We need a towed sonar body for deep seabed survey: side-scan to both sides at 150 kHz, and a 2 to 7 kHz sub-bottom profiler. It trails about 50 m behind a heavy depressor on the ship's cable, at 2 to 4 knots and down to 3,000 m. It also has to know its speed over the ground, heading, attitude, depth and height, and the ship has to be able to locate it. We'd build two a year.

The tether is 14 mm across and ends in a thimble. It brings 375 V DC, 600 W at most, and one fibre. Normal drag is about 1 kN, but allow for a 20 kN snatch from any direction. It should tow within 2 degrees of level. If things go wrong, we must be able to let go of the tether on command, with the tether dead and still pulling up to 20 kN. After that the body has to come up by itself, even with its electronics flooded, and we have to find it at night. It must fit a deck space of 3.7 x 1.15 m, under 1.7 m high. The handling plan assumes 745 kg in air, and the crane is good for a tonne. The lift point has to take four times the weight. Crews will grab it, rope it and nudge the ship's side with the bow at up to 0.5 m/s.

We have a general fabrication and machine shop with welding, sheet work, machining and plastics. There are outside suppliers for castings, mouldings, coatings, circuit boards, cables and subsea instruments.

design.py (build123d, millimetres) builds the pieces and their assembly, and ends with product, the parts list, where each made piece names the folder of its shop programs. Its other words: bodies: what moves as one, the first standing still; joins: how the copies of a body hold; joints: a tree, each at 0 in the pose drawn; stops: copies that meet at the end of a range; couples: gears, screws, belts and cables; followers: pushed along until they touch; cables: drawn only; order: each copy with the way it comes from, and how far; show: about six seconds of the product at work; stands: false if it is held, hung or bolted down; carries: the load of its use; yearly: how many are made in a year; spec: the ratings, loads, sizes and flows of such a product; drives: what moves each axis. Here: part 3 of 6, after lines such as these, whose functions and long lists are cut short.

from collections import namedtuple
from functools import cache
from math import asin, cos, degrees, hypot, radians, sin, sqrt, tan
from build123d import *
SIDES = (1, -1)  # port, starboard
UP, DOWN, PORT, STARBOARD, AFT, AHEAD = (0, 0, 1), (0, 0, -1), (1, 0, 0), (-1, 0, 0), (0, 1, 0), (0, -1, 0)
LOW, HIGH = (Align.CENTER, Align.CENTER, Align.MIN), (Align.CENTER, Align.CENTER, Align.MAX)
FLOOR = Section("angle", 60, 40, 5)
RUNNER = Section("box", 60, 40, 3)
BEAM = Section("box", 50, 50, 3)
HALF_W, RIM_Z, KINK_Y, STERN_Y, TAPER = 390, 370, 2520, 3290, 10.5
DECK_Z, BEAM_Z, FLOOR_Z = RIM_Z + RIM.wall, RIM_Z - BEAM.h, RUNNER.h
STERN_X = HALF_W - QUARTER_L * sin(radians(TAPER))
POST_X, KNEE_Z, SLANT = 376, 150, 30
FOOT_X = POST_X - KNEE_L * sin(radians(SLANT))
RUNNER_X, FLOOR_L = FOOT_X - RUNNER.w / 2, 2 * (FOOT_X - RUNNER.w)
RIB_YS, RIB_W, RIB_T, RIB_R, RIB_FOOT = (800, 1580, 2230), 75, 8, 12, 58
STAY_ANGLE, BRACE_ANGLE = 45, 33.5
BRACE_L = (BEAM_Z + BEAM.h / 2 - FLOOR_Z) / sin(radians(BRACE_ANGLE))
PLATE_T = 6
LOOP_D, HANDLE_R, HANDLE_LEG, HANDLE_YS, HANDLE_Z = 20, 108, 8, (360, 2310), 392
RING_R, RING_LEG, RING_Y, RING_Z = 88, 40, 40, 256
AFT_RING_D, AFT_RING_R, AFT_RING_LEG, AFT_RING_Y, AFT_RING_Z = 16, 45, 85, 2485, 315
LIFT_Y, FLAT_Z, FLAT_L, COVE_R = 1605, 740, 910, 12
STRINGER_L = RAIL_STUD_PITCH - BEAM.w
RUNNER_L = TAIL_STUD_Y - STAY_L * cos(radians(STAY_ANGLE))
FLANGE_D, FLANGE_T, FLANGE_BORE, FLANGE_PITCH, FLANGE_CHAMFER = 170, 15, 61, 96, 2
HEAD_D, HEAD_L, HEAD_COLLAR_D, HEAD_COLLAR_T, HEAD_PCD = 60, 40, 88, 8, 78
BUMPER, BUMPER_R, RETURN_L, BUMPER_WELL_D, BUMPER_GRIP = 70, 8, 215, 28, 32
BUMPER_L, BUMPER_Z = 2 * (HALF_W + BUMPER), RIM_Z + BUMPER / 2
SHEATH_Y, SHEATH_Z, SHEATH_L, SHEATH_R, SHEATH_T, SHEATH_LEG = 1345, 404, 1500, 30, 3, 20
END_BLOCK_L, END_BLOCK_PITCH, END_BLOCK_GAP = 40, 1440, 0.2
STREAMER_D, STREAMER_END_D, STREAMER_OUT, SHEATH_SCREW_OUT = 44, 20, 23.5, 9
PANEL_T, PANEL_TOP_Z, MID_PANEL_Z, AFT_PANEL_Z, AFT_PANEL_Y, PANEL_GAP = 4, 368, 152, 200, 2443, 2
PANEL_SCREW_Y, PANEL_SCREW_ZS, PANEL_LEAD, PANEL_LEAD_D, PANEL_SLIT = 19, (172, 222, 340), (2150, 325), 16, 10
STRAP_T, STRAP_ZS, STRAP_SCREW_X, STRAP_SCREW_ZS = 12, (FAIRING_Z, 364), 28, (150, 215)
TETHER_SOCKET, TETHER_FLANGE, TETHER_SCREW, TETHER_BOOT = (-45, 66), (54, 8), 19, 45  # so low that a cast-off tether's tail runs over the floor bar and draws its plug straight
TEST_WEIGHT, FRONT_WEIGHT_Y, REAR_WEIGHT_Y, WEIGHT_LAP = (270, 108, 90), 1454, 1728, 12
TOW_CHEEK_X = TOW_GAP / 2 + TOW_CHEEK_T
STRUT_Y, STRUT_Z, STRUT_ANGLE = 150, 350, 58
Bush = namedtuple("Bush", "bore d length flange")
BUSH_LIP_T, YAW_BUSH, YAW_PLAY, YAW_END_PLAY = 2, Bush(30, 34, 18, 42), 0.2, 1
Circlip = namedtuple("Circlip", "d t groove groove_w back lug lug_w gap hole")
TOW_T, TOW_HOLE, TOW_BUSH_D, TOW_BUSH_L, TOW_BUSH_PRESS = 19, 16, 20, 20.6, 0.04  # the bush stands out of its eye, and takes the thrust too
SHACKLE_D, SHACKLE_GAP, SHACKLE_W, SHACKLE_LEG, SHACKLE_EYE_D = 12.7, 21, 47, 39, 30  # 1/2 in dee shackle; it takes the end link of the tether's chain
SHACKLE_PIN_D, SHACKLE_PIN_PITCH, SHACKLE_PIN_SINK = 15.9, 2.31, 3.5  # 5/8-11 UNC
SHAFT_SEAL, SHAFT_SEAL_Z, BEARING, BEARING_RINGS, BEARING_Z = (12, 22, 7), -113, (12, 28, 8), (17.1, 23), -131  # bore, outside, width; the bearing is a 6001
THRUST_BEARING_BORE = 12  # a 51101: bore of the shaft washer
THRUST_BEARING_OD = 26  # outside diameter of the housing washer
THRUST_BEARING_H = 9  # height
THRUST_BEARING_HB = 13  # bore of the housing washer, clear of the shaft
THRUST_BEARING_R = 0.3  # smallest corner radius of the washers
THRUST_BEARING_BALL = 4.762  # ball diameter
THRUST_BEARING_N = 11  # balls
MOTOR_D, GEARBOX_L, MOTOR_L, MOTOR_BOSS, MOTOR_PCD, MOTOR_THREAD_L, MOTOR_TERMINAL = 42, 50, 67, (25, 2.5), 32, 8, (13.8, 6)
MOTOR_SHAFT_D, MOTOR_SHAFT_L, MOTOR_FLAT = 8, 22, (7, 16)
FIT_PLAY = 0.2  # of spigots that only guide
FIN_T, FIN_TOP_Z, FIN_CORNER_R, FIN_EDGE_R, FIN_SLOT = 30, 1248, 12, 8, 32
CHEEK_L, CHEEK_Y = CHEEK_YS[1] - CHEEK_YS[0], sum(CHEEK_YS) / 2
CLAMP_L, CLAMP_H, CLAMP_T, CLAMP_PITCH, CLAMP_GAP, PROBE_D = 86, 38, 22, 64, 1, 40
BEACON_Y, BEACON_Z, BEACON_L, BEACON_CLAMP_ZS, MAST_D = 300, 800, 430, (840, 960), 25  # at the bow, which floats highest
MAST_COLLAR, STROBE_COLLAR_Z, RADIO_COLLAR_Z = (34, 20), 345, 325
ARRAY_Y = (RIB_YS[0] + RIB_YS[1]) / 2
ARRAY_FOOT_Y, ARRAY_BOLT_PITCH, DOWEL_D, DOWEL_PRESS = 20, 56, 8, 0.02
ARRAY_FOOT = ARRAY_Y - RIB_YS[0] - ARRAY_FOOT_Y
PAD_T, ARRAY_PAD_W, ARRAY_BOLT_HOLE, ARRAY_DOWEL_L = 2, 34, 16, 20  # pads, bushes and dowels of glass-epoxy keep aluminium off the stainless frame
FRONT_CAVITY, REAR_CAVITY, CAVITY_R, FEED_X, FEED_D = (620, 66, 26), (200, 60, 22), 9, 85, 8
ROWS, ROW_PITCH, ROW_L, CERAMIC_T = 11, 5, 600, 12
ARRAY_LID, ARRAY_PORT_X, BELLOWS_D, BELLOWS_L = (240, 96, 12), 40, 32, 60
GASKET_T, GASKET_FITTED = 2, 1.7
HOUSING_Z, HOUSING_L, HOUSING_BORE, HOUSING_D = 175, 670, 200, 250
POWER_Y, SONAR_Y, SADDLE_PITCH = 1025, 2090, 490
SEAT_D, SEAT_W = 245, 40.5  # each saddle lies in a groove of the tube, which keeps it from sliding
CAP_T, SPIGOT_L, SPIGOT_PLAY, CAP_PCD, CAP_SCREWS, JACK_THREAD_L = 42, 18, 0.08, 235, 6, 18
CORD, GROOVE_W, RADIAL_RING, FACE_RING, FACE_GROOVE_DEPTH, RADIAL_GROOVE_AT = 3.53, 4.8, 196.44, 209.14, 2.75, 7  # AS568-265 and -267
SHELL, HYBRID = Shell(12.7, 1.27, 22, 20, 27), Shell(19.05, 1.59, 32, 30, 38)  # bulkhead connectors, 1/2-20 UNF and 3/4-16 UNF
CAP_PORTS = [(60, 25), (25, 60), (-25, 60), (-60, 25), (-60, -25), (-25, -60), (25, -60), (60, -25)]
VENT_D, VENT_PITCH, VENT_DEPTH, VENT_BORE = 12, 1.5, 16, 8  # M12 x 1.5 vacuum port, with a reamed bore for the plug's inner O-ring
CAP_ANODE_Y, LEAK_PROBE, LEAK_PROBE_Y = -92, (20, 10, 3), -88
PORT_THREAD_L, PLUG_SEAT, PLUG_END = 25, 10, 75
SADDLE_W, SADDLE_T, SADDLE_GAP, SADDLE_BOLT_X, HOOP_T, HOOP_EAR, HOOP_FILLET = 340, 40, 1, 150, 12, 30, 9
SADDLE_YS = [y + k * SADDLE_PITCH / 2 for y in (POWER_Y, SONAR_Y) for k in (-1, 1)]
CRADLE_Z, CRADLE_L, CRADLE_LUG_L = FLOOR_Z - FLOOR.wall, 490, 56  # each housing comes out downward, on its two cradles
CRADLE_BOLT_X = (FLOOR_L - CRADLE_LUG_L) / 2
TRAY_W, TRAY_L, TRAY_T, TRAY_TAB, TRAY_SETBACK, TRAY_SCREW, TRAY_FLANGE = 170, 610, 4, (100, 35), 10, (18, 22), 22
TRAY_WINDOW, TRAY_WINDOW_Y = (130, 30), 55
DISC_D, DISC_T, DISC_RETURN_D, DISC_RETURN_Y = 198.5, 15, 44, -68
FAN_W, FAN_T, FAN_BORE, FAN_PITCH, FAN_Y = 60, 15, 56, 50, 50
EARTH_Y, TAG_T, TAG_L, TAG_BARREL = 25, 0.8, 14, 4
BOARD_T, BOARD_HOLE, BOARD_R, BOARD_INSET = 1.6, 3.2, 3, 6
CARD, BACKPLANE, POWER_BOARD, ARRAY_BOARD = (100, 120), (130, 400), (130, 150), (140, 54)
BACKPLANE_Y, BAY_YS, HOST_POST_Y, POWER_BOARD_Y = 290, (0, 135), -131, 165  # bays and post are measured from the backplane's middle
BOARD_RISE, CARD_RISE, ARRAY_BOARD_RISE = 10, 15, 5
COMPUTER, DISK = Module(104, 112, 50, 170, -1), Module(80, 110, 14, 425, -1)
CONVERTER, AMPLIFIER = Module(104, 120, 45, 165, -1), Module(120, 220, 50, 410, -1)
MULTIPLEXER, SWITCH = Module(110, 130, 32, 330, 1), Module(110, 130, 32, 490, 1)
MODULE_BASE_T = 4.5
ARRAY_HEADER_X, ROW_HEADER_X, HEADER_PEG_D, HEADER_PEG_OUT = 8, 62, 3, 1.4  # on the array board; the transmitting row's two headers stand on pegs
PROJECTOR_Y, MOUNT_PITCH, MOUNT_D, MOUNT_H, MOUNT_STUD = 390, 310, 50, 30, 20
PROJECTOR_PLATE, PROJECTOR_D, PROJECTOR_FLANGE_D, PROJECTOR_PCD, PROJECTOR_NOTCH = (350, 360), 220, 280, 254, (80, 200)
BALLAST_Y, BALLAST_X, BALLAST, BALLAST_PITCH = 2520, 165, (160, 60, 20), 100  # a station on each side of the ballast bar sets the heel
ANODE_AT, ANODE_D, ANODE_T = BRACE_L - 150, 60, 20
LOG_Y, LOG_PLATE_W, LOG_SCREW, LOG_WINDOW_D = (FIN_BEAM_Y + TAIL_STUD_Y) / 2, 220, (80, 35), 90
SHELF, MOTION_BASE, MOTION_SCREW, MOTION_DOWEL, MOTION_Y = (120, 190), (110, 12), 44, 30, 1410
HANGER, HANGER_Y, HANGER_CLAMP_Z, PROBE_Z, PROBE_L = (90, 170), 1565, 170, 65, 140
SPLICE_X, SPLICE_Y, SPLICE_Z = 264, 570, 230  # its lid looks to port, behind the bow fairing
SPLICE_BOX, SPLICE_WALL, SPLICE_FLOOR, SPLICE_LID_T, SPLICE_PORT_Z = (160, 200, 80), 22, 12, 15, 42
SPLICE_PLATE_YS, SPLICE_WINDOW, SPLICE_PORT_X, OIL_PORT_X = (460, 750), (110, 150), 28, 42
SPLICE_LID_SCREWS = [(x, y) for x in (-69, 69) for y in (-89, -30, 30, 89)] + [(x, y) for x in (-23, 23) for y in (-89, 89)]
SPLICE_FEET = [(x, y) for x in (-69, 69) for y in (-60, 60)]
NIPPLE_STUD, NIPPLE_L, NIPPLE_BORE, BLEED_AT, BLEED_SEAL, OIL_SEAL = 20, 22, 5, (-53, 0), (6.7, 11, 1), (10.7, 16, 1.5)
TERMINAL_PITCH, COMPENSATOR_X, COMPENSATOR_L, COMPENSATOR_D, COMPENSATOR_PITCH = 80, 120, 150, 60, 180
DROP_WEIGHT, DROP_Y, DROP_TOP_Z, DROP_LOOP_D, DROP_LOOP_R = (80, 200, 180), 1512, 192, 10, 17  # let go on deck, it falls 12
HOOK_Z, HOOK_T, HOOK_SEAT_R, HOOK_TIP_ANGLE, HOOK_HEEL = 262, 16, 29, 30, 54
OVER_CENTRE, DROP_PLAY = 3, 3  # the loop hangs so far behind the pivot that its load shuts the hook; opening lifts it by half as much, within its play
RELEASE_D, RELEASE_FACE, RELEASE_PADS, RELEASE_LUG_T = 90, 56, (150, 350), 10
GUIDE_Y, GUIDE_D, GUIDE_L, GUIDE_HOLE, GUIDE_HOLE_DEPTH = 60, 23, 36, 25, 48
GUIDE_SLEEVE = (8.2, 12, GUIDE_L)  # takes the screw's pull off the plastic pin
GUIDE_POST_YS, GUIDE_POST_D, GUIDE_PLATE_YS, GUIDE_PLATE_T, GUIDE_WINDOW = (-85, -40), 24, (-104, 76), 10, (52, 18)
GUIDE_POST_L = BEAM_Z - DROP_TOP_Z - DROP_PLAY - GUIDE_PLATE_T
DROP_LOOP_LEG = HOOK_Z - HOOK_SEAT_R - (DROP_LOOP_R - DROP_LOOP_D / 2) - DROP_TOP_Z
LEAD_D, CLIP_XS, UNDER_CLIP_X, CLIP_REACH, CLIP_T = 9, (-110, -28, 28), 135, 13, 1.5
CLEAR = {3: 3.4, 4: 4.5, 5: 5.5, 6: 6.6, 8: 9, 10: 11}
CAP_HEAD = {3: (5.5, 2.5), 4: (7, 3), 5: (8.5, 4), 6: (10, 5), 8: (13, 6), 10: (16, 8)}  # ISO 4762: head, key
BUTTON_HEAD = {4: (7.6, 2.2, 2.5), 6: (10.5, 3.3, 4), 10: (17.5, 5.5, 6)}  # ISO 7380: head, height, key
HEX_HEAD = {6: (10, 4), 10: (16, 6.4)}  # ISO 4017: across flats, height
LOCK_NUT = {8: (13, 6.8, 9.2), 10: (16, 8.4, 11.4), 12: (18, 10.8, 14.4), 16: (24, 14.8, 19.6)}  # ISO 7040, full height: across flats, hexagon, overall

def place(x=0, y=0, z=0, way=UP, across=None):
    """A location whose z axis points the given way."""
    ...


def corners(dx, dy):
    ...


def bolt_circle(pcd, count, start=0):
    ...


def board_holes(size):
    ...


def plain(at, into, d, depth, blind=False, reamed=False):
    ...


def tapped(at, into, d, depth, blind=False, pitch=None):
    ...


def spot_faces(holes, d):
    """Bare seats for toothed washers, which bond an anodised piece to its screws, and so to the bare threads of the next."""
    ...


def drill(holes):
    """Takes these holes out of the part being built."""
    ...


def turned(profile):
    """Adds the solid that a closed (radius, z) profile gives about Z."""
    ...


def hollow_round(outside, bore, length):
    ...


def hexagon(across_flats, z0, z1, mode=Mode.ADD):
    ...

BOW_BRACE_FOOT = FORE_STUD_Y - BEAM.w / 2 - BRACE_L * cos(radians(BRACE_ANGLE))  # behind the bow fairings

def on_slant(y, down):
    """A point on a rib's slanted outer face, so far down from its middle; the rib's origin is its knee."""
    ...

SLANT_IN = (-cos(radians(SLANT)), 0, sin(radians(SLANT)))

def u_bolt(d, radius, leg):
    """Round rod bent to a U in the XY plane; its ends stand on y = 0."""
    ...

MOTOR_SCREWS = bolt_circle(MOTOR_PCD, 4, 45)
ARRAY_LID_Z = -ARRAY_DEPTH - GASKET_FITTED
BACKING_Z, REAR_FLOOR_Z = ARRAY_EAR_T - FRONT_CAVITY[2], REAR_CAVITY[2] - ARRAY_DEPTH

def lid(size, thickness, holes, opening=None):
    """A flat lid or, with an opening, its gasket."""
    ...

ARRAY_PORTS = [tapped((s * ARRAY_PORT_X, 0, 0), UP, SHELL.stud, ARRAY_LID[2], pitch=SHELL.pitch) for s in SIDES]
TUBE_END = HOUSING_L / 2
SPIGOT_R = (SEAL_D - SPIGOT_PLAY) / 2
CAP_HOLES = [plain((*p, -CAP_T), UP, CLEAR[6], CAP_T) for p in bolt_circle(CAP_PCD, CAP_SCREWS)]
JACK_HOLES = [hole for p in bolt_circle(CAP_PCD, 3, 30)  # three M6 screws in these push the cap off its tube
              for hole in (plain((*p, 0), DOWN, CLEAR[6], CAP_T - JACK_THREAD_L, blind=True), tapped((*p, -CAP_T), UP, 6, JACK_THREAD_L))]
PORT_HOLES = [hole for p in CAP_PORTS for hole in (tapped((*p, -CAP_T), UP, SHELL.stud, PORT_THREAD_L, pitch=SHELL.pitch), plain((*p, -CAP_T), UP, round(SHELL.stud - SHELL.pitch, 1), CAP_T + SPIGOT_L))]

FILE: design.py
RACK_HOLES = [tapped((s * TRAY_SCREW[0], -TRAY_SCREW[1], SPIGOT_L), DOWN, 6, 12, blind=True) for s in SIDES]
EARTH_HOLES = [tapped((0, EARTH_Y, SPIGOT_L), DOWN, 4, 10, blind=True)]
VENT_HOLES = [tapped((0, 0, -CAP_T), UP, VENT_D, VENT_DEPTH, blind=True, pitch=VENT_PITCH), plain((0, 0, -CAP_T), UP, VENT_BORE, CAP_T + SPIGOT_L, reamed=True)]
CAP_ANODE_HOLE = tapped((0, CAP_ANODE_Y, -CAP_T), UP, 6, 16, blind=True)
CAP_SPOT_FACES = spot_faces(CAP_HOLES[::CAP_SCREWS // 2], 6)


def end_cap(holes):
    """Z points into the tube from the shoulder. One O-ring lies in the shoulder and one round the spigot. At 38 MPa its middle carries 135 MPa."""
    rim_r, groove_r = HOUSING_D / 2, RADIAL_RING / 2
    with BuildPart() as cap:
        turned([(0, -CAP_T), (rim_r - 1, -CAP_T), (rim_r, 1 - CAP_T), (rim_r, 0), (SPIGOT_R, 0), (SPIGOT_R, RADIAL_GROOVE_AT), (groove_r, RADIAL_GROOVE_AT),
                (groove_r, RADIAL_GROOVE_AT + GROOVE_W), (SPIGOT_R, RADIAL_GROOVE_AT + GROOVE_W), (SPIGOT_R, SPIGOT_L - 1), (SPIGOT_R - 1, SPIGOT_L), (0, SPIGOT_L)])
        with BuildSketch():
            Circle(FACE_RING / 2 + GROOVE_W)
            Circle(FACE_RING / 2, mode=Mode.SUBTRACT)
        extrude(amount=-FACE_GROOVE_DEPTH, mode=Mode.SUBTRACT)
        drill([*CAP_HOLES, *CAP_SPOT_FACES, *JACK_HOLES, CAP_ANODE_HOLE, *holes])
    return cap.part


def make_connector_cap():
    return end_cap(PORT_HOLES + RACK_HOLES + EARTH_HOLES)


def make_blind_cap():
    return end_cap(VENT_HOLES)


SADDLE_H = HOUSING_Z - CRADLE_Z - SADDLE_GAP
SADDLE_HOLES = [plain((s * SADDLE_BOLT_X, -SADDLE_GAP, 0), AHEAD, CLEAR[10], SADDLE_H) for s in SIDES]
HOOP_HOLES = [plain((s * SADDLE_BOLT_X, SADDLE_GAP + HOOP_EAR, 0), AHEAD, CLEAR[10], HOOP_EAR) for s in SIDES]


def make_saddle():
    """The origin is the housing's axis, Y up."""
    with BuildPart() as saddle:
        with BuildSketch():
            with Locations((0, -SADDLE_GAP)):
                RectangleRounded(SADDLE_W, SADDLE_H, 4, align=(Align.CENTER, Align.MAX))
            Circle(SEAT_D / 2, mode=Mode.SUBTRACT)
        extrude(amount=SADDLE_T / 2, both=True)
        drill(SADDLE_HOLES)
    return saddle.part


def make_hoop():
    with BuildPart() as hoop:
        with BuildSketch() as outline:
            Circle(SEAT_D / 2 + HOOP_T)
            with Locations((0, SADDLE_GAP)):
                RectangleRounded(SADDLE_W, HOOP_EAR, 4, align=(Align.CENTER, Align.MIN))
                Rectangle(SADDLE_W, SADDLE_W, align=(Align.CENTER, Align.MAX), mode=Mode.SUBTRACT)
            fillet(outline.vertices().filter_by(lambda v: abs(v.Y - SADDLE_GAP - HOOP_EAR) < 0.01 and abs(v.X) < SADDLE_BOLT_X), HOOP_FILLET)
            Circle(SEAT_D / 2, mode=Mode.SUBTRACT)
        extrude(amount=SADDLE_T / 2, both=True)
        drill(HOOP_HOLES)
    return hoop.part


def module_screws(module):
    return [(x, module.y + y) for x, y in board_holes(module)]


BAY_POSTS = [(x, bay + y) for bay in BAY_YS for x, y in board_holes(CARD)]
BACKPLANE_POSTS = BAY_POSTS + [(x, min(y, HOST_POST_Y)) for x, y in board_holes(BACKPLANE)]
SONAR_MODULES, POWER_MODULES = (COMPUTER, DISK), (CONVERTER, AMPLIFIER, MULTIPLEXER, SWITCH)
SONAR_POSTS = [(x, BACKPLANE_Y + y) for x, y in BACKPLANE_POSTS]
POWER_POSTS = [(x, POWER_BOARD_Y + y) for x, y in board_holes(POWER_BOARD)]


def tray_holes(posts, modules):
    return [tapped((*p, 0), DOWN, 3, TRAY_T) for p in posts + [p for module in modules for p in module_screws(module)]]


SONAR_TRAY_HOLES, POWER_TRAY_HOLES = tray_holes(SONAR_POSTS, SONAR_MODULES), tray_holes(POWER_POSTS, POWER_MODULES)


def tray(holes):
    """Runs along Y from the connector cap, its top on the housing's axis; a tab is folded down at each end, and a stiffening flange along each side."""
    drop, side = -TRAY_TAB[1], TRAY_W / 2
    with BuildPart() as sheet:
        with BuildSketch(Plane.YZ):
            with BuildLine():
                FilletPolyline((0, drop), (0, 0), (TRAY_L, 0), (TRAY_L, drop), radius=2 * TRAY_T)
                FilletPolyline((TRAY_T, drop), (TRAY_T, -TRAY_T), (TRAY_L - TRAY_T, -TRAY_T), (TRAY_L - TRAY_T, drop), radius=TRAY_T)
                Line((0, drop), (TRAY_T, drop))
                Line((TRAY_L, drop), (TRAY_L - TRAY_T, drop))
            make_face()
        extrude(amount=TRAY_TAB[0] / 2, both=True)
        with BuildSketch(Plane.XZ.offset(-TRAY_SETBACK)):
            with BuildLine():
                FilletPolyline((-side, -TRAY_FLANGE), (-side, 0), (side, 0), (side, -TRAY_FLANGE), radius=2 * TRAY_T)
                FilletPolyline((TRAY_T - side, -TRAY_FLANGE), (TRAY_T - side, -TRAY_T), (side - TRAY_T, -TRAY_T), (side - TRAY_T, -TRAY_FLANGE), radius=TRAY_T)
                Line((-side, -TRAY_FLANGE), (TRAY_T - side, -TRAY_FLANGE))
                Line((side, -TRAY_FLANGE), (side - TRAY_T, -TRAY_FLANGE))
            make_face()
        extrude(amount=TRAY_L - 2 * TRAY_SETBACK, dir=AFT)
        with BuildSketch():
            with Locations((0, TRAY_WINDOW_Y)):
                SlotOverall(*TRAY_WINDOW)
        extrude(amount=-TRAY_T, mode=Mode.SUBTRACT)
        drill([plain((s * TRAY_SCREW[0], 0, -TRAY_SCREW[1]), AFT, CLEAR[6], TRAY_L) for s in SIDES] + holes)
    return sheet.part


def make_sonar_tray():
    return tray(SONAR_TRAY_HOLES)


def make_power_tray():
    return tray(POWER_TRAY_HOLES)


FAN_SCREWS = corners(FAN_PITCH / 2, FAN_PITCH / 2)
DISC_HOLES = [*(tapped((s * TRAY_SCREW[0], -TRAY_SCREW[1], 0), UP, 6, DISC_T) for s in SIDES), *(tapped((x, FAN_Y + y, 0), UP, 4, DISC_T) for x, y in FAN_SCREWS)]


def make_guide_disc():
    """Carries the tray's far end in the bore. Air goes round through its two windows, and gives its heat to the tube."""
    with BuildPart() as disc:
        with BuildSketch():
            Circle(DISC_D / 2)
            for y, d in ((FAN_Y, FAN_BORE), (DISC_RETURN_Y, DISC_RETURN_D)):
                with Locations((0, y)):
                    Circle(d / 2, mode=Mode.SUBTRACT)
        extrude(amount=DISC_T)
        drill(DISC_HOLES)
    return disc.part


def bare_board(size, holes, pegs=()):
    with BuildPart() as board:
        with BuildSketch():
            RectangleRounded(*size, BOARD_R)
            with Locations(*holes):
                Circle(BOARD_HOLE / 2, mode=Mode.SUBTRACT)
        extrude(amount=BOARD_T)
        drill([plain((*p, 0), UP, HEADER_PEG_D, BOARD_T) for p in pegs])
    return board.part


def make_backplane():
    return bare_board(BACKPLANE, BACKPLANE_POSTS)


def make_receiver_board():
    return bare_board(CARD, board_holes(CARD))


def make_transmitter_board():
    return bare_board(CARD, board_holes(CARD))


def make_acquisition_board():
    return bare_board(CARD, board_holes(CARD))


def make_power_board():
    return bare_board(POWER_BOARD, board_holes(POWER_BOARD))


def make_array_board():
    return bare_board(ARRAY_BOARD, board_holes(ARRAY_BOARD), [(-x - HEADER_PEG_OUT, 0) for x in (ARRAY_HEADER_X, ROW_HEADER_X)])


# ================================================================ splice box, drop weight
SPLICE_CAVITY = (SPLICE_BOX[0] - 2 * SPLICE_WALL, SPLICE_BOX[1] - 2 * SPLICE_WALL)
SPLICE_PORTS = [((0, -SPLICE_BOX[1] / 2, SPLICE_PORT_Z), AFT), *(((s * SPLICE_PORT_X, SPLICE_BOX[1] / 2, SPLICE_PORT_Z), AHEAD) for s in SIDES)]
OIL_PORT, FILL_PORT = ((s * OIL_PORT_X, -SPLICE_BOX[1] / 2, SPLICE_PORT_Z) for s in SIDES)
SPLICE_TOP_HOLES = [*(tapped((*p, SPLICE_BOX[2]), DOWN, 6, 20, blind=True) for p in SPLICE_LID_SCREWS), *(tapped((s * TERMINAL_PITCH / 2, 0, SPLICE_FLOOR), DOWN, 3, 7.5, blind=True) for s in SIDES)]
SPLICE_SIDE_HOLES = [*(tapped(at, into, shell.stud, SPLICE_WALL, pitch=shell.pitch) for (at, into), shell in zip(SPLICE_PORTS, (HYBRID, SHELL, SHELL))),
                     *(tapped(at, AFT, 10, SPLICE_WALL, pitch=1) for at in (OIL_PORT, FILL_PORT)),
                     *(tapped((*p, 0), UP, 6, 17, blind=True) for p in SPLICE_FEET)]


def make_splice_box():
    """Oil-filled; the compensator keeps it at sea pressure."""
    with BuildPart() as box:
        Box(*SPLICE_BOX, align=LOW)
        with BuildSketch(Plane.XY.offset(SPLICE_FLOOR)):
            RectangleRounded(*SPLICE_CAVITY, CAVITY_R + 3)
        extrude(amount=SPLICE_BOX[2], mode=Mode.SUBTRACT)
        drill(SPLICE_TOP_HOLES + SPLICE_SIDE_HOLES)
    return box.part


SPLICE_SCREW_HOLES = [plain((*p, 0), UP, CLEAR[6], SPLICE_LID_T) for p in SPLICE_LID_SCREWS]
SPLICE_LID_HOLES = [*SPLICE_SCREW_HOLES, tapped((*BLEED_AT, 0), UP, 6, SPLICE_LID_T)]


def make_splice_lid():
    """Screws stand all round, 60 apart at most; at 0.5 bar the edge bows 0.01 between them, against 0.3 of squeeze in the gasket."""
    return lid(SPLICE_BOX[:2], SPLICE_LID_T, SPLICE_LID_HOLES)


def make_splice_gasket():
    return lid(SPLICE_BOX[:2], GASKET_T, SPLICE_SCREW_HOLES, SPLICE_CAVITY)


GUIDE_HOLES = [plain((0, s * GUIDE_Y, 0), DOWN, GUIDE_HOLE, GUIDE_HOLE_DEPTH, blind=True) for s in SIDES]


def make_drop_weight():
    with BuildPart() as weight:
        Box(*DROP_WEIGHT, align=HIGH)
        drill(GUIDE_HOLES)
    return weight.part


def make_weight_loop():
    return u_bolt(DROP_LOOP_D, DROP_LOOP_R, DROP_LOOP_LEG)


def make_guide_post():
    with BuildPart() as post:
        Cylinder(GUIDE_POST_D / 2, GUIDE_POST_L, align=LOW)
    return post.part


GUIDE_PLATE_HOLES = [tapped((0, s * GUIDE_Y, 0), UP, 8, GUIDE_PLATE_T) for s in SIDES]


def make_guide_plate():
    """Carries the guide pins, and keeps the weight from jumping on its hook; the loop passes through its window."""
    with BuildPart() as plate:
        with BuildSketch():
            with Locations((0, sum(GUIDE_PLATE_YS) / 2)):
                RectangleRounded(DROP_WEIGHT[0], GUIDE_PLATE_YS[1] - GUIDE_PLATE_YS[0], 20)
            SlotOverall(*GUIDE_WINDOW, mode=Mode.SUBTRACT)
        extrude(amount=GUIDE_PLATE_T)
        drill(GUIDE_PLATE_HOLES)
    return plate.part


GUIDE_PROFILE, GUIDE_BORE = [(GUIDE_D / 2 - 2, -GUIDE_L), (GUIDE_D / 2, 6 - GUIDE_L), (GUIDE_D / 2, 0)], GUIDE_SLEEVE[1] + 0.1


def make_guide_pin():
    """One stands ahead of the weight's centre and one behind, so that it doesn't cock; the weight can't rust on to acetal."""
    with BuildPart() as pin:
        turned([(GUIDE_BORE / 2, -GUIDE_L), *GUIDE_PROFILE, (GUIDE_BORE / 2, 0)])
    return pin.part


# ================================================================ standard parts
@cache
def make_cap_screw(d, length):
    head, key = CAP_HEAD[d]
    with BuildPart() as screw:
        Cylinder(head / 2, d, align=LOW)
        Cylinder(d / 2, length, align=HIGH)
        hexagon(key, 0.45 * d, d, Mode.SUBTRACT)
    return screw.part


@cache
def make_button_screw(d, length):
    head, height, key = BUTTON_HEAD[d]
    with BuildPart() as screw:
        turned([(0, -length), (d / 2, -length), (d / 2, 0), (head / 2, 0), (head / 2, 0.15 * height), (0.42 * head, 0.55 * height), (0.24 * head, height), (0, height)])
        hexagon(key, 0.4 * height, height, Mode.SUBTRACT)
    return screw.part


@cache
def make_hex_bolt(d, length):
    with BuildPart() as bolt:
        hexagon(HEX_HEAD[d][0], 0, HEX_HEAD[d][1])
        Cylinder(d / 2, length, align=HIGH)
    return bolt.part


@cache
def make_lock_nut(d):
    flats, body, height = LOCK_NUT[d]
    with BuildPart() as nut:
        hexagon(flats, 0, body)
        Cylinder(0.45 * flats, height, align=LOW)
        Cylinder(d / 2, height, align=LOW, mode=Mode.SUBTRACT)
    return nut.part


@cache
def make_washer(bore, outside, thickness):
    return hollow_round(outside, bore, thickness)


@cache
def make_shoulder_bush(*sizes):
    bush = Bush(*sizes)
    with BuildPart() as part:
        turned([(bush.bore / 2, -bush.length), (bush.d / 2, -bush.length), (bush.d / 2, 0), (bush.flange / 2, 0), (bush.flange / 2, BUSH_LIP_T), (bush.bore / 2, BUSH_LIP_T)])
    return part.part


@cache
def make_rod(d, length):
    with BuildPart() as rod:
        Cylinder(d / 2, length, align=HIGH)
    return rod.part


@cache
def make_dowel(d, length):
    with BuildPart() as dowel:
        Cylinder(d / 2, length, align=LOW)
        chamfer(dowel.edges().filter_by(GeomType.CIRCLE), d / 10)
    return dowel.part


@cache
def make_o_ring(bore):
    with BuildPart() as ring:
        Torus((bore + CORD) / 2, CORD / 2)
    return ring.part


@cache
def make_set_screw(d, length, dog_d=0, dog_l=0):
    """Its top lies on z = 0; the point is flat, or a dog."""
    with BuildPart() as screw:
        Cylinder(d / 2, length - dog_l, align=HIGH)
        chamfer(screw.edges().group_by(Axis.Z)[0], 0.12 * d)
        if dog_l:
            Cylinder(dog_d / 2, length, align=HIGH)
        hexagon(d / 2, -0.4 * d, 0, Mode.SUBTRACT)
    return screw.part


@cache
def make_circlip(*sizes):
    """Drawn as it sits in its groove; the ring thins towards its lugs."""
    clip = Circlip(*sizes)
    r, eye_x = clip.groove / 2, (clip.gap + clip.lug_w) / 2
    with BuildPart() as ring:
        with BuildSketch():
            with Locations((0, 0.2 * clip.back)):
                Circle(r + 0.8 * clip.back)
            with Locations(*[(s * eye_x, -0.6 * r) for s in SIDES]):
                Rectangle(clip.lug_w, r + clip.lug, align=(Align.CENTER, Align.MAX))
            Circle(r + clip.lug, mode=Mode.INTERSECT)
            Circle(r, mode=Mode.SUBTRACT)
            Rectangle(clip.gap, r + 2 * clip.lug, align=(Align.CENTER, Align.MAX), mode=Mode.SUBTRACT)
            with Locations(*[(s * eye_x, -sqrt((r + clip.lug - clip.hole) ** 2 - eye_x**2)) for s in SIDES]):
                Circle(clip.hole / 2, mode=Mode.SUBTRACT)
        extrude(amount=clip.t)
    return ring.part


def make_bearing_inner_ring():
    return hollow_round(BEARING_RINGS[0], BEARING[0], BEARING[2])


def make_bearing_outer_ring():
    """With balls and cage, which stand back from its faces."""
    with BuildPart() as ring:
        Cylinder(BEARING[1] / 2, BEARING[2], align=LOW)
        drill([plain((0, 0, 0), UP, BEARING_RINGS[0] + 0.1, BEARING[2]), plain((0, 0, 0), UP, BEARING_RINGS[1], 0.3), plain((0, 0, BEARING[2]), DOWN, BEARING_RINGS[1], 0.3)])
    return ring.part


def thrust_bearing_helper(bore, outside):
    with BuildPart() as washer:
        Cylinder(outside / 2, (THRUST_BEARING_H - 0.55 * THRUST_BEARING_BALL) / 2, align=(Align.CENTER, Align.CENTER, Align.MIN))
        Cylinder(bore / 2, THRUST_BEARING_H, mode=Mode.SUBTRACT)
        fillet(washer.edges().filter_by(GeomType.CIRCLE).group_by(Axis.Z)[0], THRUST_BEARING_R)
        with Locations((0, 0, THRUST_BEARING_H / 2 + 0.02 * THRUST_BEARING_BALL - 0.02)):
            Torus((THRUST_BEARING_BORE + THRUST_BEARING_OD) / 4, 0.52 * THRUST_BEARING_BALL, mode=Mode.SUBTRACT)  # the groove that the balls run in
    return washer.part


def make_thrust_bearing_housing_washer():
    return thrust_bearing_helper(THRUST_BEARING_HB, THRUST_BEARING_OD)


def make_thrust_bearing_balls():
    with BuildPart() as balls:
        Cylinder((THRUST_BEARING_BORE + THRUST_BEARING_OD) / 4 + 0.58 * THRUST_BEARING_BALL, 0.35 * THRUST_BEARING_BALL)  # the cage
        Cylinder((THRUST_BEARING_BORE + THRUST_BEARING_OD) / 4 - 0.58 * THRUST_BEARING_BALL, THRUST_BEARING_H, mode=Mode.SUBTRACT)
        with PolarLocations((THRUST_BEARING_BORE + THRUST_BEARING_OD) / 4, THRUST_BEARING_N):
            Sphere(THRUST_BEARING_BALL / 2)
    return Pos(0, 0, THRUST_BEARING_H / 2) * balls.part


def make_thrust_bearing_shaft_washer():
    return Location((0, 0, THRUST_BEARING_H), (180, 0, 0)) * thrust_bearing_helper(THRUST_BEARING_BORE, THRUST_BEARING_OD - 0.2)


def make_shaft_seal():
    """Its back lies on z = 0, and its sprung lip faces the oil."""
    r, room, w = SHAFT_SEAL[0] / 2, (SHAFT_SEAL[1] - SHAFT_SEAL[0]) / 2, SHAFT_SEAL[2]
    case = [(0.93, 0), (1, 0.1), (1, 0.9), (0.93, 1), (0.76, 1), (0.72, 0.95), (0.72, 0.28)]
    lip = [(0.3, 0.28), (0.25, 0.42), (0.3, 0.56), (0.41, 0.66), (0.3, 0.76), (0.36, 0.8), (0.36, 0.88), (0.3, 0.95), (0.23, 0.95), (0, 0.72), (0.2, 0.28), (0.22, 0)]
    with BuildPart() as seal:
        turned([*((r + a * room, b * w) for a, b in case), *((r + a * w, b * w) for a, b in lip)])
    return seal.part


SHACKLE_SINK = [(SHACKLE_PIN_D / 2, SHACKLE_W / 2 - SHACKLE_PIN_SINK), (SHACKLE_PIN_D / 2 + SHACKLE_PIN_SINK, SHACKLE_W / 2)]
SHACKLE_R = (SHACKLE_W + SHACKLE_GAP) / 4


def make_shackle():
    """Its pin lies on Z, and its bow along X; the lower eye is tapped."""
    with BuildPart() as shackle:
        Cylinder(SHACKLE_EYE_D / 2, SHACKLE_W)
        Cylinder(SHACKLE_EYE_D / 2, SHACKLE_GAP, mode=Mode.SUBTRACT)
        add(place(way=AFT, across=UP) * u_bolt(SHACKLE_D, SHACKLE_R, SHACKLE_LEG))
        Cylinder(SHACKLE_PIN_D / 2, SHACKLE_W, mode=Mode.SUBTRACT)
        with Locations((0, 0, SHACKLE_W / 2)):
            CounterSinkHole(TOW_HOLE / 2 + FIT_PLAY, SHACKLE_SINK[1][0], SHACKLE_W / 2, 90)
    return shackle.part


def make_shackle_pin():
    with BuildPart() as pin:
        turned([(0, -SHACKLE_W / 2), (SHACKLE_PIN_D / 2, -SHACKLE_W / 2), *SHACKLE_SINK, (0, SHACKLE_W / 2)])
        hexagon(8, SHACKLE_W / 2 - 6, SHACKLE_W / 2, Mode.SUBTRACT)
    return pin.part


STANDOFF_FLATS, STANDOFF_STUD = 5.5, 6


@cache
def make_standoff(length):
    with BuildPart() as post:
        hexagon(STANDOFF_FLATS, 0, length)
        Cylinder(1.5, STANDOFF_STUD, align=HIGH)
        drill([tapped((0, 0, length), DOWN, 3, min(STANDOFF_STUD, length - 1))])
    return post.part


def make_p_clip():
    """The lead runs along Y; the screw goes through the tab on +X."""
    with BuildPart() as clip:
        with BuildSketch(Plane.XZ):
            Rectangle(CLIP_REACH + 6, CLIP_T, align=Align.MIN)
            with Locations((0, LEAD_D / 2 + CLIP_T)):
                Circle(LEAD_D / 2 + CLIP_T)
                Circle(LEAD_D / 2 + 0.3, mode=Mode.SUBTRACT)
        extrude(amount=6, both=True)
        drill([plain((CLIP_REACH, 0, 0), UP, CLEAR[3], CLIP_T)])
    return clip.part


def make_grommet():
    """Its groove lies from z = 0 up; it is pushed in from outside."""
    bore, groove, barb, lip = LEAD_D / 2 + 0.2, PANEL_LEAD_D / 2, PANEL_LEAD_D / 2 + 0.8, PANEL_LEAD_D / 2 + 3
    with BuildPart() as grommet:
        turned([(bore, -4), (groove - 0.5, -4), (barb, -1), (barb, 0), (groove, 0), (groove, PANEL_T), (lip, PANEL_T), (lip, PANEL_T + 2), (bore, PANEL_T + 2)])
    return grommet.part


def make_earth_tag():
    with BuildPart() as tag:
        with BuildSketch():
            Circle(4)
            Rectangle(TAG_BARREL, TAG_L, align=(Align.CENTER, Align.MIN))
            Circle(2.15, mode=Mode.SUBTRACT)
        extrude(amount=TAG_T)
        with Locations(place(0, TAG_L, TAG_BARREL / 2 + TAG_T / 2, AHEAD)):
            Cylinder(TAG_BARREL / 2, TAG_L / 2, align=LOW)
    return tag.part


def make_vent_plug():
    """One O-ring lies in a groove under its head and one round its stem; the sea presses both home."""
    with BuildPart() as plug:
        Cylinder(11, 7, align=LOW)
        Cylinder(VENT_D / 2, 12, align=HIGH)
        Cylinder(VENT_BORE / 2 - 0.025, 30, align=HIGH)
        hexagon(6, 1, 7, Mode.SUBTRACT)
    return plug.part


def make_leak_probe():
    with BuildPart() as probe:
        Box(*LEAK_PROBE, align=LOW)
    return probe.part

def make_oil_nipple():
    """Its nut squeezes a ferrule on to the tube."""
    with BuildPart() as nipple:
        hexagon(17, 0, 6)
        Cylinder(5, NIPPLE_STUD, align=HIGH)
        Cylinder(6, NIPPLE_L, align=LOW)
        hexagon(14, 10, NIPPLE_L)
        Cylinder(NIPPLE_BORE / 2, 3 * NIPPLE_L, mode=Mode.SUBTRACT)
    return nipple.part


def make_fill_valve():
    with BuildPart() as valve:
        hexagon(17, 0, 6)
        Cylinder(5, NIPPLE_STUD, align=HIGH)
        Cylinder(6, 30, align=LOW)
    return valve.part


def make_rubber_mount():
    with BuildPart() as mount:
        Cylinder(MOUNT_D / 2, MOUNT_H, align=LOW)
        with Locations((0, 0, MOUNT_H / 2)):
            Cylinder(5, MOUNT_H + 2 * MOUNT_STUD)
    return mount.part


def make_trim_weight():
    with BuildPart() as weight:
        Box(*BALLAST, align=LOW)
        fillet(weight.edges().filter_by(Axis.Z), 12)
        drill([plain((s * BALLAST_PITCH / 2, 0, 0), UP, CLEAR[10], BALLAST[2]) for s in SIDES])
    return weight.part


def make_anode(d=ANODE_D, height=ANODE_T, screw=10):
    with BuildPart() as anode:
        Cone(d / 2, 0.4 * d, height, align=LOW)
        drill([plain((0, 0, 0), UP, CLEAR[screw], height)])
    return anode.part


# ================================================================ bought units
SOCKET_HEX_T, SOCKET_L, SOCKET_STUB = 8, 25, 13


def add_socket(at, shell=SHELL):
    """The outer part of a subsea connector, on the part being built."""
    with BuildPart(mode=Mode.PRIVATE) as socket:
        hexagon(shell.flats, 0, SOCKET_HEX_T)
        Cylinder(shell.barrel / 2, SOCKET_L, align=LOW)
    add(at * socket.part)


def make_bulkhead_connector(stud=SOCKET_STUB, shell=SHELL):
    with BuildPart() as connector:
        Cylinder(shell.stud / 2, stud, align=HIGH)
        add_socket(Location(), shell)
    return connector.part


TETHER_FLANGE_HOLES = [tapped((*p, -STRAP_T), DOWN, 5, TETHER_FLANGE[1]) for p in corners(TETHER_SCREW, TETHER_SCREW)]
TETHER_END = STRAP_T + TETHER_FLANGE[1] + TETHER_BOOT
DETENT = [(HYBRID.barrel / 2 - depth, z) for depth, z in ((0, 17), (0.6, 16), (0.6, 14), (0, 13))]  # a groove round the barrel; its flanks let the plug go at 150 N


def make_tether_socket():
    """Drawn from the strap's front face; its barrel comes through the strap, and flange and moulded boot lie behind."""
    r, back = HYBRID.barrel / 2, -STRAP_T - TETHER_FLANGE[1]
    with BuildPart() as socket:
        turned([(0, SOCKET_L), (r, SOCKET_L), *DETENT, (r, back), (LEAD_D / 2 + 1, -TETHER_END), (0, -TETHER_END)])
        with BuildSketch(Plane.XY.offset(back)):
            RectangleRounded(TETHER_FLANGE[0], TETHER_FLANGE[0], 6)
        extrude(amount=TETHER_FLANGE[1])
        drill(TETHER_FLANGE_HOLES)
    return socket.part


def make_lead_plug(shell=SHELL):
    """Locking sleeve and moulded boot, drawn from the face that its socket stands on."""
    r, sleeve_r = shell.barrel / 2, shell.sleeve / 2
    with BuildPart() as plug:
        turned([(r, PLUG_SEAT), (sleeve_r, PLUG_SEAT), (sleeve_r, 42), (r, 45), (LEAD_D / 2 + 1, PLUG_END), (0, PLUG_END), (0, SOCKET_L), (r, SOCKET_L)])
    return plug.part


def make_dummy_plug():
    """Seals the tether's socket while no tether is on it."""
    r, sleeve_r = HYBRID.barrel / 2, HYBRID.sleeve / 2
    with BuildPart() as plug:
        turned([(r, PLUG_SEAT), (sleeve_r, PLUG_SEAT), (sleeve_r, 36), (r, 39), (0, 39), (0, SOCKET_L), (r, SOCKET_L), *DETENT])
    return plug.part


HEAD_SOCKET = place(z=-HEAD_L - FLANGE_T, way=DOWN)


def make_nose_transducer():
    """Its collar bears on z = 0; a ring on four struts guards the ceramic."""
    neck_r, neck_z, ceramic_r, guard_z, guard_r = 30, 34, 21, 64, 35
    with BuildPart() as head:
        turned([(0, -HEAD_L - FLANGE_T), (HEAD_D / 2, -HEAD_L - FLANGE_T), (HEAD_D / 2, 0), (HEAD_COLLAR_D / 2, 0), (HEAD_COLLAR_D / 2, HEAD_COLLAR_T), (neck_r, HEAD_COLLAR_T),
                (neck_r, neck_z), (ceramic_r, neck_z), (ceramic_r, guard_z - 4), (ceramic_r - 5, guard_z), (0, guard_z)])
        turned([(guard_r - 6, guard_z - 4), (guard_r, guard_z - 4), (guard_r, guard_z + 4), (guard_r - 6, guard_z + 4)])
        for angle in (45, 135, 225, 315):
            with BuildSketch(Plane.XZ.rotated((0, 0, angle))):
                Polygon((neck_r - 6, neck_z - 6), (neck_r - 1, neck_z - 6), (guard_r - 1, guard_z), (guard_r - 5, guard_z), align=None)
            extrude(amount=3, both=True)
        drill([plain((*p, 0), UP, CLEAR[4], HEAD_COLLAR_T) for p in bolt_circle(HEAD_PCD, 6)])
        add_socket(HEAD_SOCKET)
    return head.part


PROJECTOR_FLANGE_T, PROJECTOR_ZS = 12, (-55, 150)
PROJECTOR_SOCKET = place(2 - PROJECTOR_D / 2, 0, 115, STARBOARD)


def make_projector():
    with BuildPart() as projector:
        r, (face, top) = PROJECTOR_D / 2, PROJECTOR_ZS
        turned([(0, face), (r - 8, face), (r, face + 8), (r, 0), (PROJECTOR_FLANGE_D / 2, 0), (PROJECTOR_FLANGE_D / 2, PROJECTOR_FLANGE_T), (r, PROJECTOR_FLANGE_T), (r, top - 15), (r - 15, top), (0, top)])
        drill([plain((*p, 0), UP, CLEAR[8], PROJECTOR_FLANGE_T) for p in bolt_circle(PROJECTOR_PCD, 4, 45)])
        add_socket(PROJECTOR_SOCKET)
    return projector.part


LOG_R, LOG_H, LOG_BEAM_ANGLE = 100, 215, 30
LOG_SOCKET = place(LOG_R - 2, 0, -50, PORT)
LOG_HOLES = [tapped((*p, 0), DOWN, 8, 20) for p in corners(*LOG_SCREW)]


def make_doppler_log():
    """Hangs from z = 0; its four beams lean out from the vertical."""
    with BuildPart() as log:
        turned([(0, 0), (LOG_R, 0), (LOG_R, -140), (LOG_R + 12, -140), (LOG_R + 12, -165), (25, -LOG_H), (0, -LOG_H)])
        for x, y in bolt_circle(136, 4, 45):
            with Locations(place(x, y, -190, (x, y, -hypot(x, y) / tan(radians(LOG_BEAM_ANGLE))))):
                Cylinder(38, 24)
        drill(LOG_HOLES)
        add_socket(LOG_SOCKET)
    return log.part


MOTION_H, MOTION_SLOT = 130, (DOWEL_D + 3, DOWEL_D + 0.03)
MOTION_SOCKET = place(z=MOTION_H)


def make_motion_sensor():
    """Its base has a hole and a slot for the two dowels that set its heading."""
    with BuildPart() as sensor:
        Box(MOTION_BASE[0], MOTION_BASE[0], MOTION_BASE[1], align=LOW)
        Cylinder(48, MOTION_H, align=LOW)
        drill([plain((*p, 0), UP, CLEAR[6], MOTION_BASE[1]) for p in corners(MOTION_SCREW, MOTION_SCREW)] + [plain((MOTION_DOWEL, 0, 0), UP, MOTION_SLOT[1], MOTION_BASE[1])])
        with BuildSketch():
            with Locations((-MOTION_DOWEL, 0)):
                SlotOverall(*MOTION_SLOT)
        extrude(amount=MOTION_BASE[1], mode=Mode.SUBTRACT)
        add_socket(MOTION_SOCKET)
    return sensor.part


PROBE_SOCKET = place(z=PROBE_L)


def make_altimeter():
    with BuildPart() as probe:
        Cylinder(PROBE_D / 2, PROBE_L, align=LOW)
        Cylinder(PROBE_D / 2 + 5, 25, align=LOW)
        add_socket(PROBE_SOCKET)
    return probe.part


def make_depth_sensor():
    with BuildPart() as probe:
        turned([(0, 35), (8, 35), (8, 50), (PROBE_D / 2, 55), (PROBE_D / 2, PROBE_L), (0, PROBE_L)])
        add_socket(PROBE_SOCKET)
    return probe.part


def make_strobe():
    """A bare tube that holds the cells; a collar holds the lens on it."""
    with BuildPart() as strobe:
        Cylinder(MAST_D / 2, BEACON_L, align=LOW)
        fillet(strobe.edges().group_by(Axis.Z)[-1], 10)
        with Locations((0, 0, STROBE_COLLAR_Z)):
            Cylinder(MAST_COLLAR[0] / 2, MAST_COLLAR[1], align=LOW)
    return strobe.part


def make_radio_beacon():
    """A like tube, with a whip on its collar."""
    top = RADIO_COLLAR_Z + MAST_COLLAR[1]
    with BuildPart() as beacon:
        turned([(0, 0), (MAST_D / 2, 0), (MAST_D / 2, top), (6, top + 15), (6, BEACON_L), (2, BEACON_L), (2, BEACON_L + 120), (0, BEACON_L + 120)])
        with Locations((0, 0, RADIO_COLLAR_Z)):
            Cylinder(MAST_COLLAR[0] / 2, MAST_COLLAR[1], align=LOW)
    return beacon.part


def make_hydrophone():
    """Eight elements in an oil-filled hose, with a spigot at each end."""
    with BuildPart() as hose:
        Cylinder(STREAMER_D / 2, END_BLOCK_PITCH - END_BLOCK_L)
        Cylinder(STREAMER_END_D / 2, END_BLOCK_PITCH + END_BLOCK_L + 10)
    return hose.part


def make_ceramic_rows():
    """Eight rows receive, one transmits, and the outer two are dummies."""
    with BuildPart() as rows:
        Box(ROW_L, ROWS * ROW_PITCH, CERAMIC_T / 3, align=LOW)
        with GridLocations(0, ROW_PITCH, 1, ROWS):
            Box(ROW_L, ROW_PITCH - 1, CERAMIC_T, align=LOW)
    return rows.part


def module_case(module, tiers=1, fins=0):
    """A unit on a base plate with four holes; tiers are stacked boards, fins cool a power stage."""
    w, l, h = module.w - 4 * BOARD_INSET, module.l - 2, module.h - MODULE_BASE_T
    with BuildPart() as case:
        Box(module.w, module.l, MODULE_BASE_T, align=LOW)
        with Locations((0, 0, MODULE_BASE_T)):
            Box(*((w - 24, l - 24) if tiers > 1 else (w, l)), h - 12 * bool(fins), align=LOW)
            if fins:
                with GridLocations((w - 2) / (fins - 1), 0, fins, 1):
                    Box(2, l, h, align=LOW)
        for tier in range(1, tiers + 1):
            if tiers > 1:
                with Locations((0, 0, MODULE_BASE_T + h * tier / tiers)):
                    Box(w, l, BOARD_T, align=HIGH)
        drill([plain((*p, 0), UP, CLEAR[3], MODULE_BASE_T) for p in board_holes(module)])
    return case.part


TERMINAL_H = 16


def make_terminal_strip():
    with BuildPart() as strip:
        Box(TERMINAL_PITCH + 12, 22, 4, align=LOW)
        with GridLocations(11, 0, 6, 1):
            Box(9, 22, TERMINAL_H, align=LOW)
        drill([plain((s * TERMINAL_PITCH / 2, 0, 0), UP, CLEAR[3], 4) for s in SIDES])
    return strip.part


def make_fan():
    """Its frame and hub; the rotor is left undrawn."""
    with BuildPart() as fan:
        with BuildSketch():
            RectangleRounded(FAN_W, FAN_W, 4)
            Circle(FAN_BORE / 2, mode=Mode.SUBTRACT)
            with Locations(*FAN_SCREWS):
                Circle(CLEAR[4] / 2, mode=Mode.SUBTRACT)
        extrude(amount=FAN_T)
        Cylinder(FAN_BORE / 4, FAN_T, align=LOW)
        Box(FAN_W, 3, 2, align=LOW)
        Box(3, FAN_W, 2, align=LOW)
    return fan.part


def make_bellows():
    """A rubber bellows in a guard, on a hollow stud."""
    with BuildPart() as bellows:
        Cylinder(5, ARRAY_LID[2], align=HIGH)
        hexagon(17, 0, 8)
        with Locations((0, 0, 8)):
            Cylinder(BELLOWS_D / 2, BELLOWS_L - 8, align=LOW)
        Cylinder(NIPPLE_BORE / 2, BELLOWS_L, mode=Mode.SUBTRACT)
    return bellows.part


COMPENSATOR_FOOT_T = 5


def make_compensator():
    """A sprung rolling diaphragm in a case that lies along Y."""
    with BuildPart() as case:
        Box(40, COMPENSATOR_PITCH + 20, COMPENSATOR_FOOT_T, align=LOW)
        with Locations(place(0, 0, SPLICE_PORT_Z, AHEAD)):
            Cylinder(COMPENSATOR_D / 2, COMPENSATOR_L)
            Cylinder(7, COMPENSATOR_L / 2 + 8, align=LOW)
        with Locations(*[(0, s * COMPENSATOR_L / 3, 0) for s in SIDES]):
            Box(40, 12, SPLICE_PORT_Z, align=LOW)
        drill([plain((0, s * COMPENSATOR_PITCH / 2, 0), UP, CLEAR[6], COMPENSATOR_FOOT_T) for s in SIDES])
    return case.part


RELEASE_LUG_X = -BEAM.w / 2 - RELEASE_LUG_T
RELEASE_HOLES = [plain((RELEASE_LUG_X, y, BEAM_Z + BEAM.h / 2 - HOOK_Z), PORT, CLEAR[10], RELEASE_LUG_T) for y in RELEASE_PADS]
HOOK_PIN_D, HOOK_HUB_R, HOOK_FORK_W, HOOK_BRIDGE, HOOK_LEDGE, HOOK_PLAY = 16, 14, 40, 20, 7, 0.1
RELEASE_SOCKET = place(2 - RELEASE_D / 2, sum(RELEASE_PADS) / 2, 0, STARBOARD)


def make_release_body():
    """The origin is the hook's pivot; the case runs aft, with its listening transducer at the far end. Two lugs lie against the stringer's outer side.

    Shut, the hook's heel lies on a ledge in the fork; open, it stands against a bridge.
    """
    with BuildPart() as body:
        with Locations((0, -HOOK_BRIDGE, -HOOK_HUB_R)):
            for width, mode in ((HOOK_FORK_W, Mode.ADD), (HOOK_T + 2 * HOOK_PLAY, Mode.SUBTRACT)):
                Box(width, HOOK_BRIDGE + RELEASE_FACE, HOOK_HUB_R + HOOK_BRIDGE, align=(Align.CENTER, Align.MIN, Align.MIN), mode=mode)
        with BuildSketch(Plane.YZ):
            with Locations((-HOOK_BRIDGE, HOOK_T / 2)):
                Rectangle(HOOK_BRIDGE - HOOK_T / 2, HOOK_BRIDGE - HOOK_T / 2, align=Align.MIN)
            with Locations((RELEASE_FACE, -HOOK_T / 2)):
                Rectangle(HOOK_LEDGE, HOOK_HUB_R - HOOK_T / 2, align=Align.MAX)
            Circle(HOOK_HUB_R + HOOK_PLAY, mode=Mode.SUBTRACT)
        extrude(amount=HOOK_FORK_W / 2, both=True)
        with Locations(place(0, RELEASE_FACE, 0, AFT)):
            Cylinder(RELEASE_D / 2, 370, align=LOW)
            Cylinder(25, 405, align=LOW)
        with Locations(*[(RELEASE_LUG_X, y, 0) for y in RELEASE_PADS]):
            Box(BEAM.w, 40, BEAM_Z - HOOK_Z, align=(Align.MIN, Align.CENTER, Align.MIN))
            Box(RELEASE_LUG_T, 40, RIM_Z - 5 - HOOK_Z, align=(Align.MIN, Align.CENTER, Align.MIN))
        drill([plain((-HOOK_FORK_W / 2, 0, 0), PORT, HOOK_PIN_D + HOOK_PLAY, HOOK_FORK_W), *RELEASE_HOLES])
        add_socket(RELEASE_SOCKET)
    return body.part


def make_release_hook():
    """It curls round under its pivot. At 4 g the weight presses the heel on its ledge with 2.6 N m and bends the finger with 100 MPa; the worm carries nothing."""
    finger_r = HOOK_T / 2 - HOOK_PLAY
    with BuildPart() as hook:
        with Locations(place(way=PORT)):
            Cylinder(HOOK_HUB_R, HOOK_T)
            Cylinder(HOOK_PIN_D / 2, HOOK_FORK_W)
        Box(HOOK_T, HOOK_HEEL, HOOK_T, align=(Align.CENTER, Align.MIN, Align.CENTER))
        with BuildSketch():
            with Locations((0, OVER_CENTRE + HOOK_SEAT_R + finger_r)):
                Circle(finger_r)
        revolve(axis=Axis((0, OVER_CENTRE, 0), STARBOARD), revolution_arc=90 + HOOK_TIP_ANGLE)
    return hook.part


GEARBOX_HOLES = [tapped((*p, 0), DOWN, 4, MOTOR_THREAD_L) for p in MOTOR_SCREWS]


def make_release_gearbox():
    """The gear motor's face lies on z = 0."""
    with BuildPart() as gearbox:
        Cylinder(MOTOR_D / 2, GEARBOX_L, align=HIGH)
        chamfer(gearbox.edges().filter_by(GeomType.CIRCLE), 0.4)
        Cylinder(MOTOR_BOSS[0] / 2, MOTOR_BOSS[1], align=LOW)
        Cylinder(MOTOR_SHAFT_D / 2 + 0.1, 2 * MOTOR_THREAD_L, mode=Mode.SUBTRACT)
        drill(GEARBOX_HOLES)
    return gearbox.part


def make_release_motor():
    """With the boss of its rear bearing, and two terminals."""
    with BuildPart() as motor:
        with Locations((0, 0, -GEARBOX_L)):
            Cylinder(MOTOR_D / 2 - 0.1, MOTOR_L, align=HIGH)
        fillet(motor.edges().group_by(Axis.Z)[0], 1.2)
        with Locations((0, 0, -GEARBOX_L - MOTOR_L)):
            Cylinder(6.7, 2, align=HIGH)
            with GridLocations(2 * MOTOR_TERMINAL[0], 0, 2, 1):
                Box(0.5, 3.8, MOTOR_TERMINAL[1], align=HIGH)
    return motor.part


def make_release_motor_shaft():
    with BuildPart() as shaft:
        with Locations((0, 0, MOTOR_SHAFT_L)):
            Cylinder(MOTOR_SHAFT_D / 2, MOTOR_SHAFT_L + MOTOR_THREAD_L, align=HIGH)
        chamfer(shaft.edges().group_by(Axis.Z)[-1], 0.4)
        with Locations((MOTOR_FLAT[0], 0, MOTOR_SHAFT_L)):
            Box(MOTOR_SHAFT_D, MOTOR_SHAFT_D, MOTOR_FLAT[1], align=HIGH, mode=Mode.SUBTRACT)
    return shaft.part


def make_test_weight():
    """A cast brick with a grip sunk into its top."""
    with BuildPart() as weight:
        Box(*TEST_WEIGHT, align=LOW)
        chamfer(weight.edges(), 4)
        with BuildSketch(Plane.XY.offset(TEST_WEIGHT[2])):
            with GridLocations(0, 44, 1, 2):
                SlotOverall(140, 26)
        extrude(amount=-35, mode=Mode.SUBTRACT)
    return weight.part


# ================================================================ where things sit
def heading(x, y, z, angle):
    return Pos(x, y, z) * Rot(0, 0, angle)


def upright(x, y, z):
    """For flat pieces that stand fore and aft: X aft, Y up, thickness to port."""
    return place(x, y, z, PORT, AFT)


def across(y, z=0):
    """For flat pieces that stand athwartships: X to port, Y up, thickness ahead."""
    return place(0, y, z, AHEAD, PORT)


def about_middle(y):
    """Turns what is on the port side to starboard."""
    return [Pos(0, y, 0), heading(0, y, 0, 180)]


FLIP = Rot(180, 0, 0)
STATIONS = [Location(), heading(0, KINK_Y, 0, 180)]  # the bow frame, and the same turned round at the kink
LEFT_POSTS = [s * place(POST_X, 0, RIM_Z, AFT, DOWN) for s in STATIONS]
RIGHT_POSTS = [s * place(-POST_X, 0, KNEE_Z, AFT, UP) for s in STATIONS]
LEFT_KNEES = [s * place(POST_X, 0, KNEE_Z, AFT, (-sin(radians(SLANT)), 0, -cos(radians(SLANT)))) for s in STATIONS]
RIGHT_KNEES = [s * place(-FOOT_X, 0, FLOOR_Z, AFT, (-sin(radians(SLANT)), 0, cos(radians(SLANT)))) for s in STATIONS]
RUNNERS = [upright(s * RUNNER_X, 0, RUNNER.h / 2) for s in SIDES]
STAYS = [runner * heading(RUNNER_L, 0, 0, STAY_ANGLE) for runner in RUNNERS]
BRACE_FOOT = -STRINGER_L / 2 - BEAM.w - BRACE_L * cos(radians(BRACE_ANGLE))
BRACES = [turn * upright(s * RUNNER_X, 0, 0) * heading(BRACE_FOOT, FLOOR_Z, 0, BRACE_ANGLE) for turn in about_middle(LIFT_Y) for s in SIDES]
BOW_BRACES = [upright(x, 0, 0) * heading(BOW_BRACE_FOOT, FLOOR_Z, 0, BRACE_ANGLE) for x in (SPLICE_X - PLATE_T / 2, -RUNNER_X)]
CRADLE_LUGS = [place(s * CRADLE_BOLT_X + CRADLE_LUG_L / 2, y - FLOOR.w / 2, FLOOR_Z, DOWN, STARBOARD) for y in SADDLE_YS for s in SIDES]
RIBS = [turn * Pos(POST_X, 0, KNEE_Z) for y in RIB_YS for turn in about_middle(y)]
HANDLES = [turn * heading(HALF_W, 0, HANDLE_Z, -90) for y in HANDLE_YS for turn in about_middle(y)]
RINGS, AFT_RINGS = ([turn * place(POST_X, 0, z, AFT, UP) for turn in about_middle(y)] for y, z in ((RING_Y, RING_Z), (AFT_RING_Y, AFT_RING_Z)))
CHEEKS = [turn * heading(FIN_T / 2, CHEEK_L / 2, RIM_Z, -90) for turn in about_middle(CHEEK_Y)]
STRUTS = [heading(s * TOW_CHEEK_X, STRUT_Y, STRUT_Z, 90 - s * STRUT_ANGLE) * Rot(90 + 90 * s, 0, 0) for s in SIDES]
QUARTER_RIMS = [heading(HALF_W, KINK_Y, RIM_Z, 90 + TAPER), heading(-STERN_X, STERN_Y, RIM_Z, 270 - TAPER)]


def floor_at(front):
    return place(FLOOR_L / 2, front, FLOOR_Z, DOWN, STARBOARD)


def beam_at(y, length):
    return Pos(-length / 2, y, BEAM_Z + BEAM.h / 2)


HOUSINGS = [place(0, POWER_Y + TUBE_END, HOUSING_Z, AHEAD, PORT), place(0, SONAR_Y - TUBE_END, HOUSING_Z, AFT, STARBOARD)]  # at the connector caps, Z into the tube, Y up
BLIND_ENDS = [h * Pos(0, 0, HOUSING_L) * Rot(0, 180, 0) for h in HOUSINGS]
CAPS = [cap for pair in zip(HOUSINGS, BLIND_ENDS) for cap in pair]
RACKS = [h * place(0, 0, SPIGOT_L, AFT, STARBOARD) for h in HOUSINGS]
POWER_RACK, SONAR_RACK = RACKS
CAP_SOCKETS = [h * Pos(*p, -CAP_T) * FLIP for h in HOUSINGS for p in CAP_PORTS]
CARD_PITCH = CARD_RISE + BOARD_T
BACKPLANE_AT = SONAR_RACK * Pos(0, BACKPLANE_Y, BOARD_RISE)


def card_at(bay, tier):
    return BACKPLANE_AT * Pos(0, BAY_YS[bay], (tier + 1) * CARD_PITCH)


def module_at(rack, module):
    return rack * Pos(0, module.y, 0) * (Location() if module.side > 0 else Pos(0, 0, -TRAY_T) * Rot(0, 180, 0))


ARRAYS = [turn * Pos(POST_X, 0, KNEE_Z) * place(*on_slant(0, 0), way=-Vector(SLANT_IN), across=AFT) * Pos(0, 0, PAD_T) for turn in about_middle(ARRAY_Y)]
ARRAY_PADS = [a * Pos(s * ARRAY_FOOT, 0, -PAD_T) for a in ARRAYS for s in SIDES]
ARRAY_LIDS = [a * Pos(0, 0, ARRAY_LID_Z - ARRAY_LID[2]) for a in ARRAYS]
ARRAY_SOCKETS = [a * Pos(*port.at) * FLIP for a in ARRAY_LIDS for port in ARRAY_PORTS]
ARRAY_FLOORS = [a * Pos(0, 0, REAR_FLOOR_Z) * FLIP for a in ARRAYS]
SIDE_BARS = [turn * place(HALF_W, 0, SHEATH_Z, AHEAD, PORT) for turn in about_middle(SHEATH_Y)]
END_BLOCKS = [bar * Pos(0, 0, s * END_BLOCK_PITCH / 2) for bar in SIDE_BARS for s in SIDES]
BUMPER_AT = across(0, BUMPER_Z)
RETURNS = [turn * upright(HALF_W, 0, BUMPER_Z) for turn in about_middle(RETURN_L / 2)]
PANELS = [upright(POST_X, 0, 0), upright(-POST_X - PANEL_T, 0, 0)]
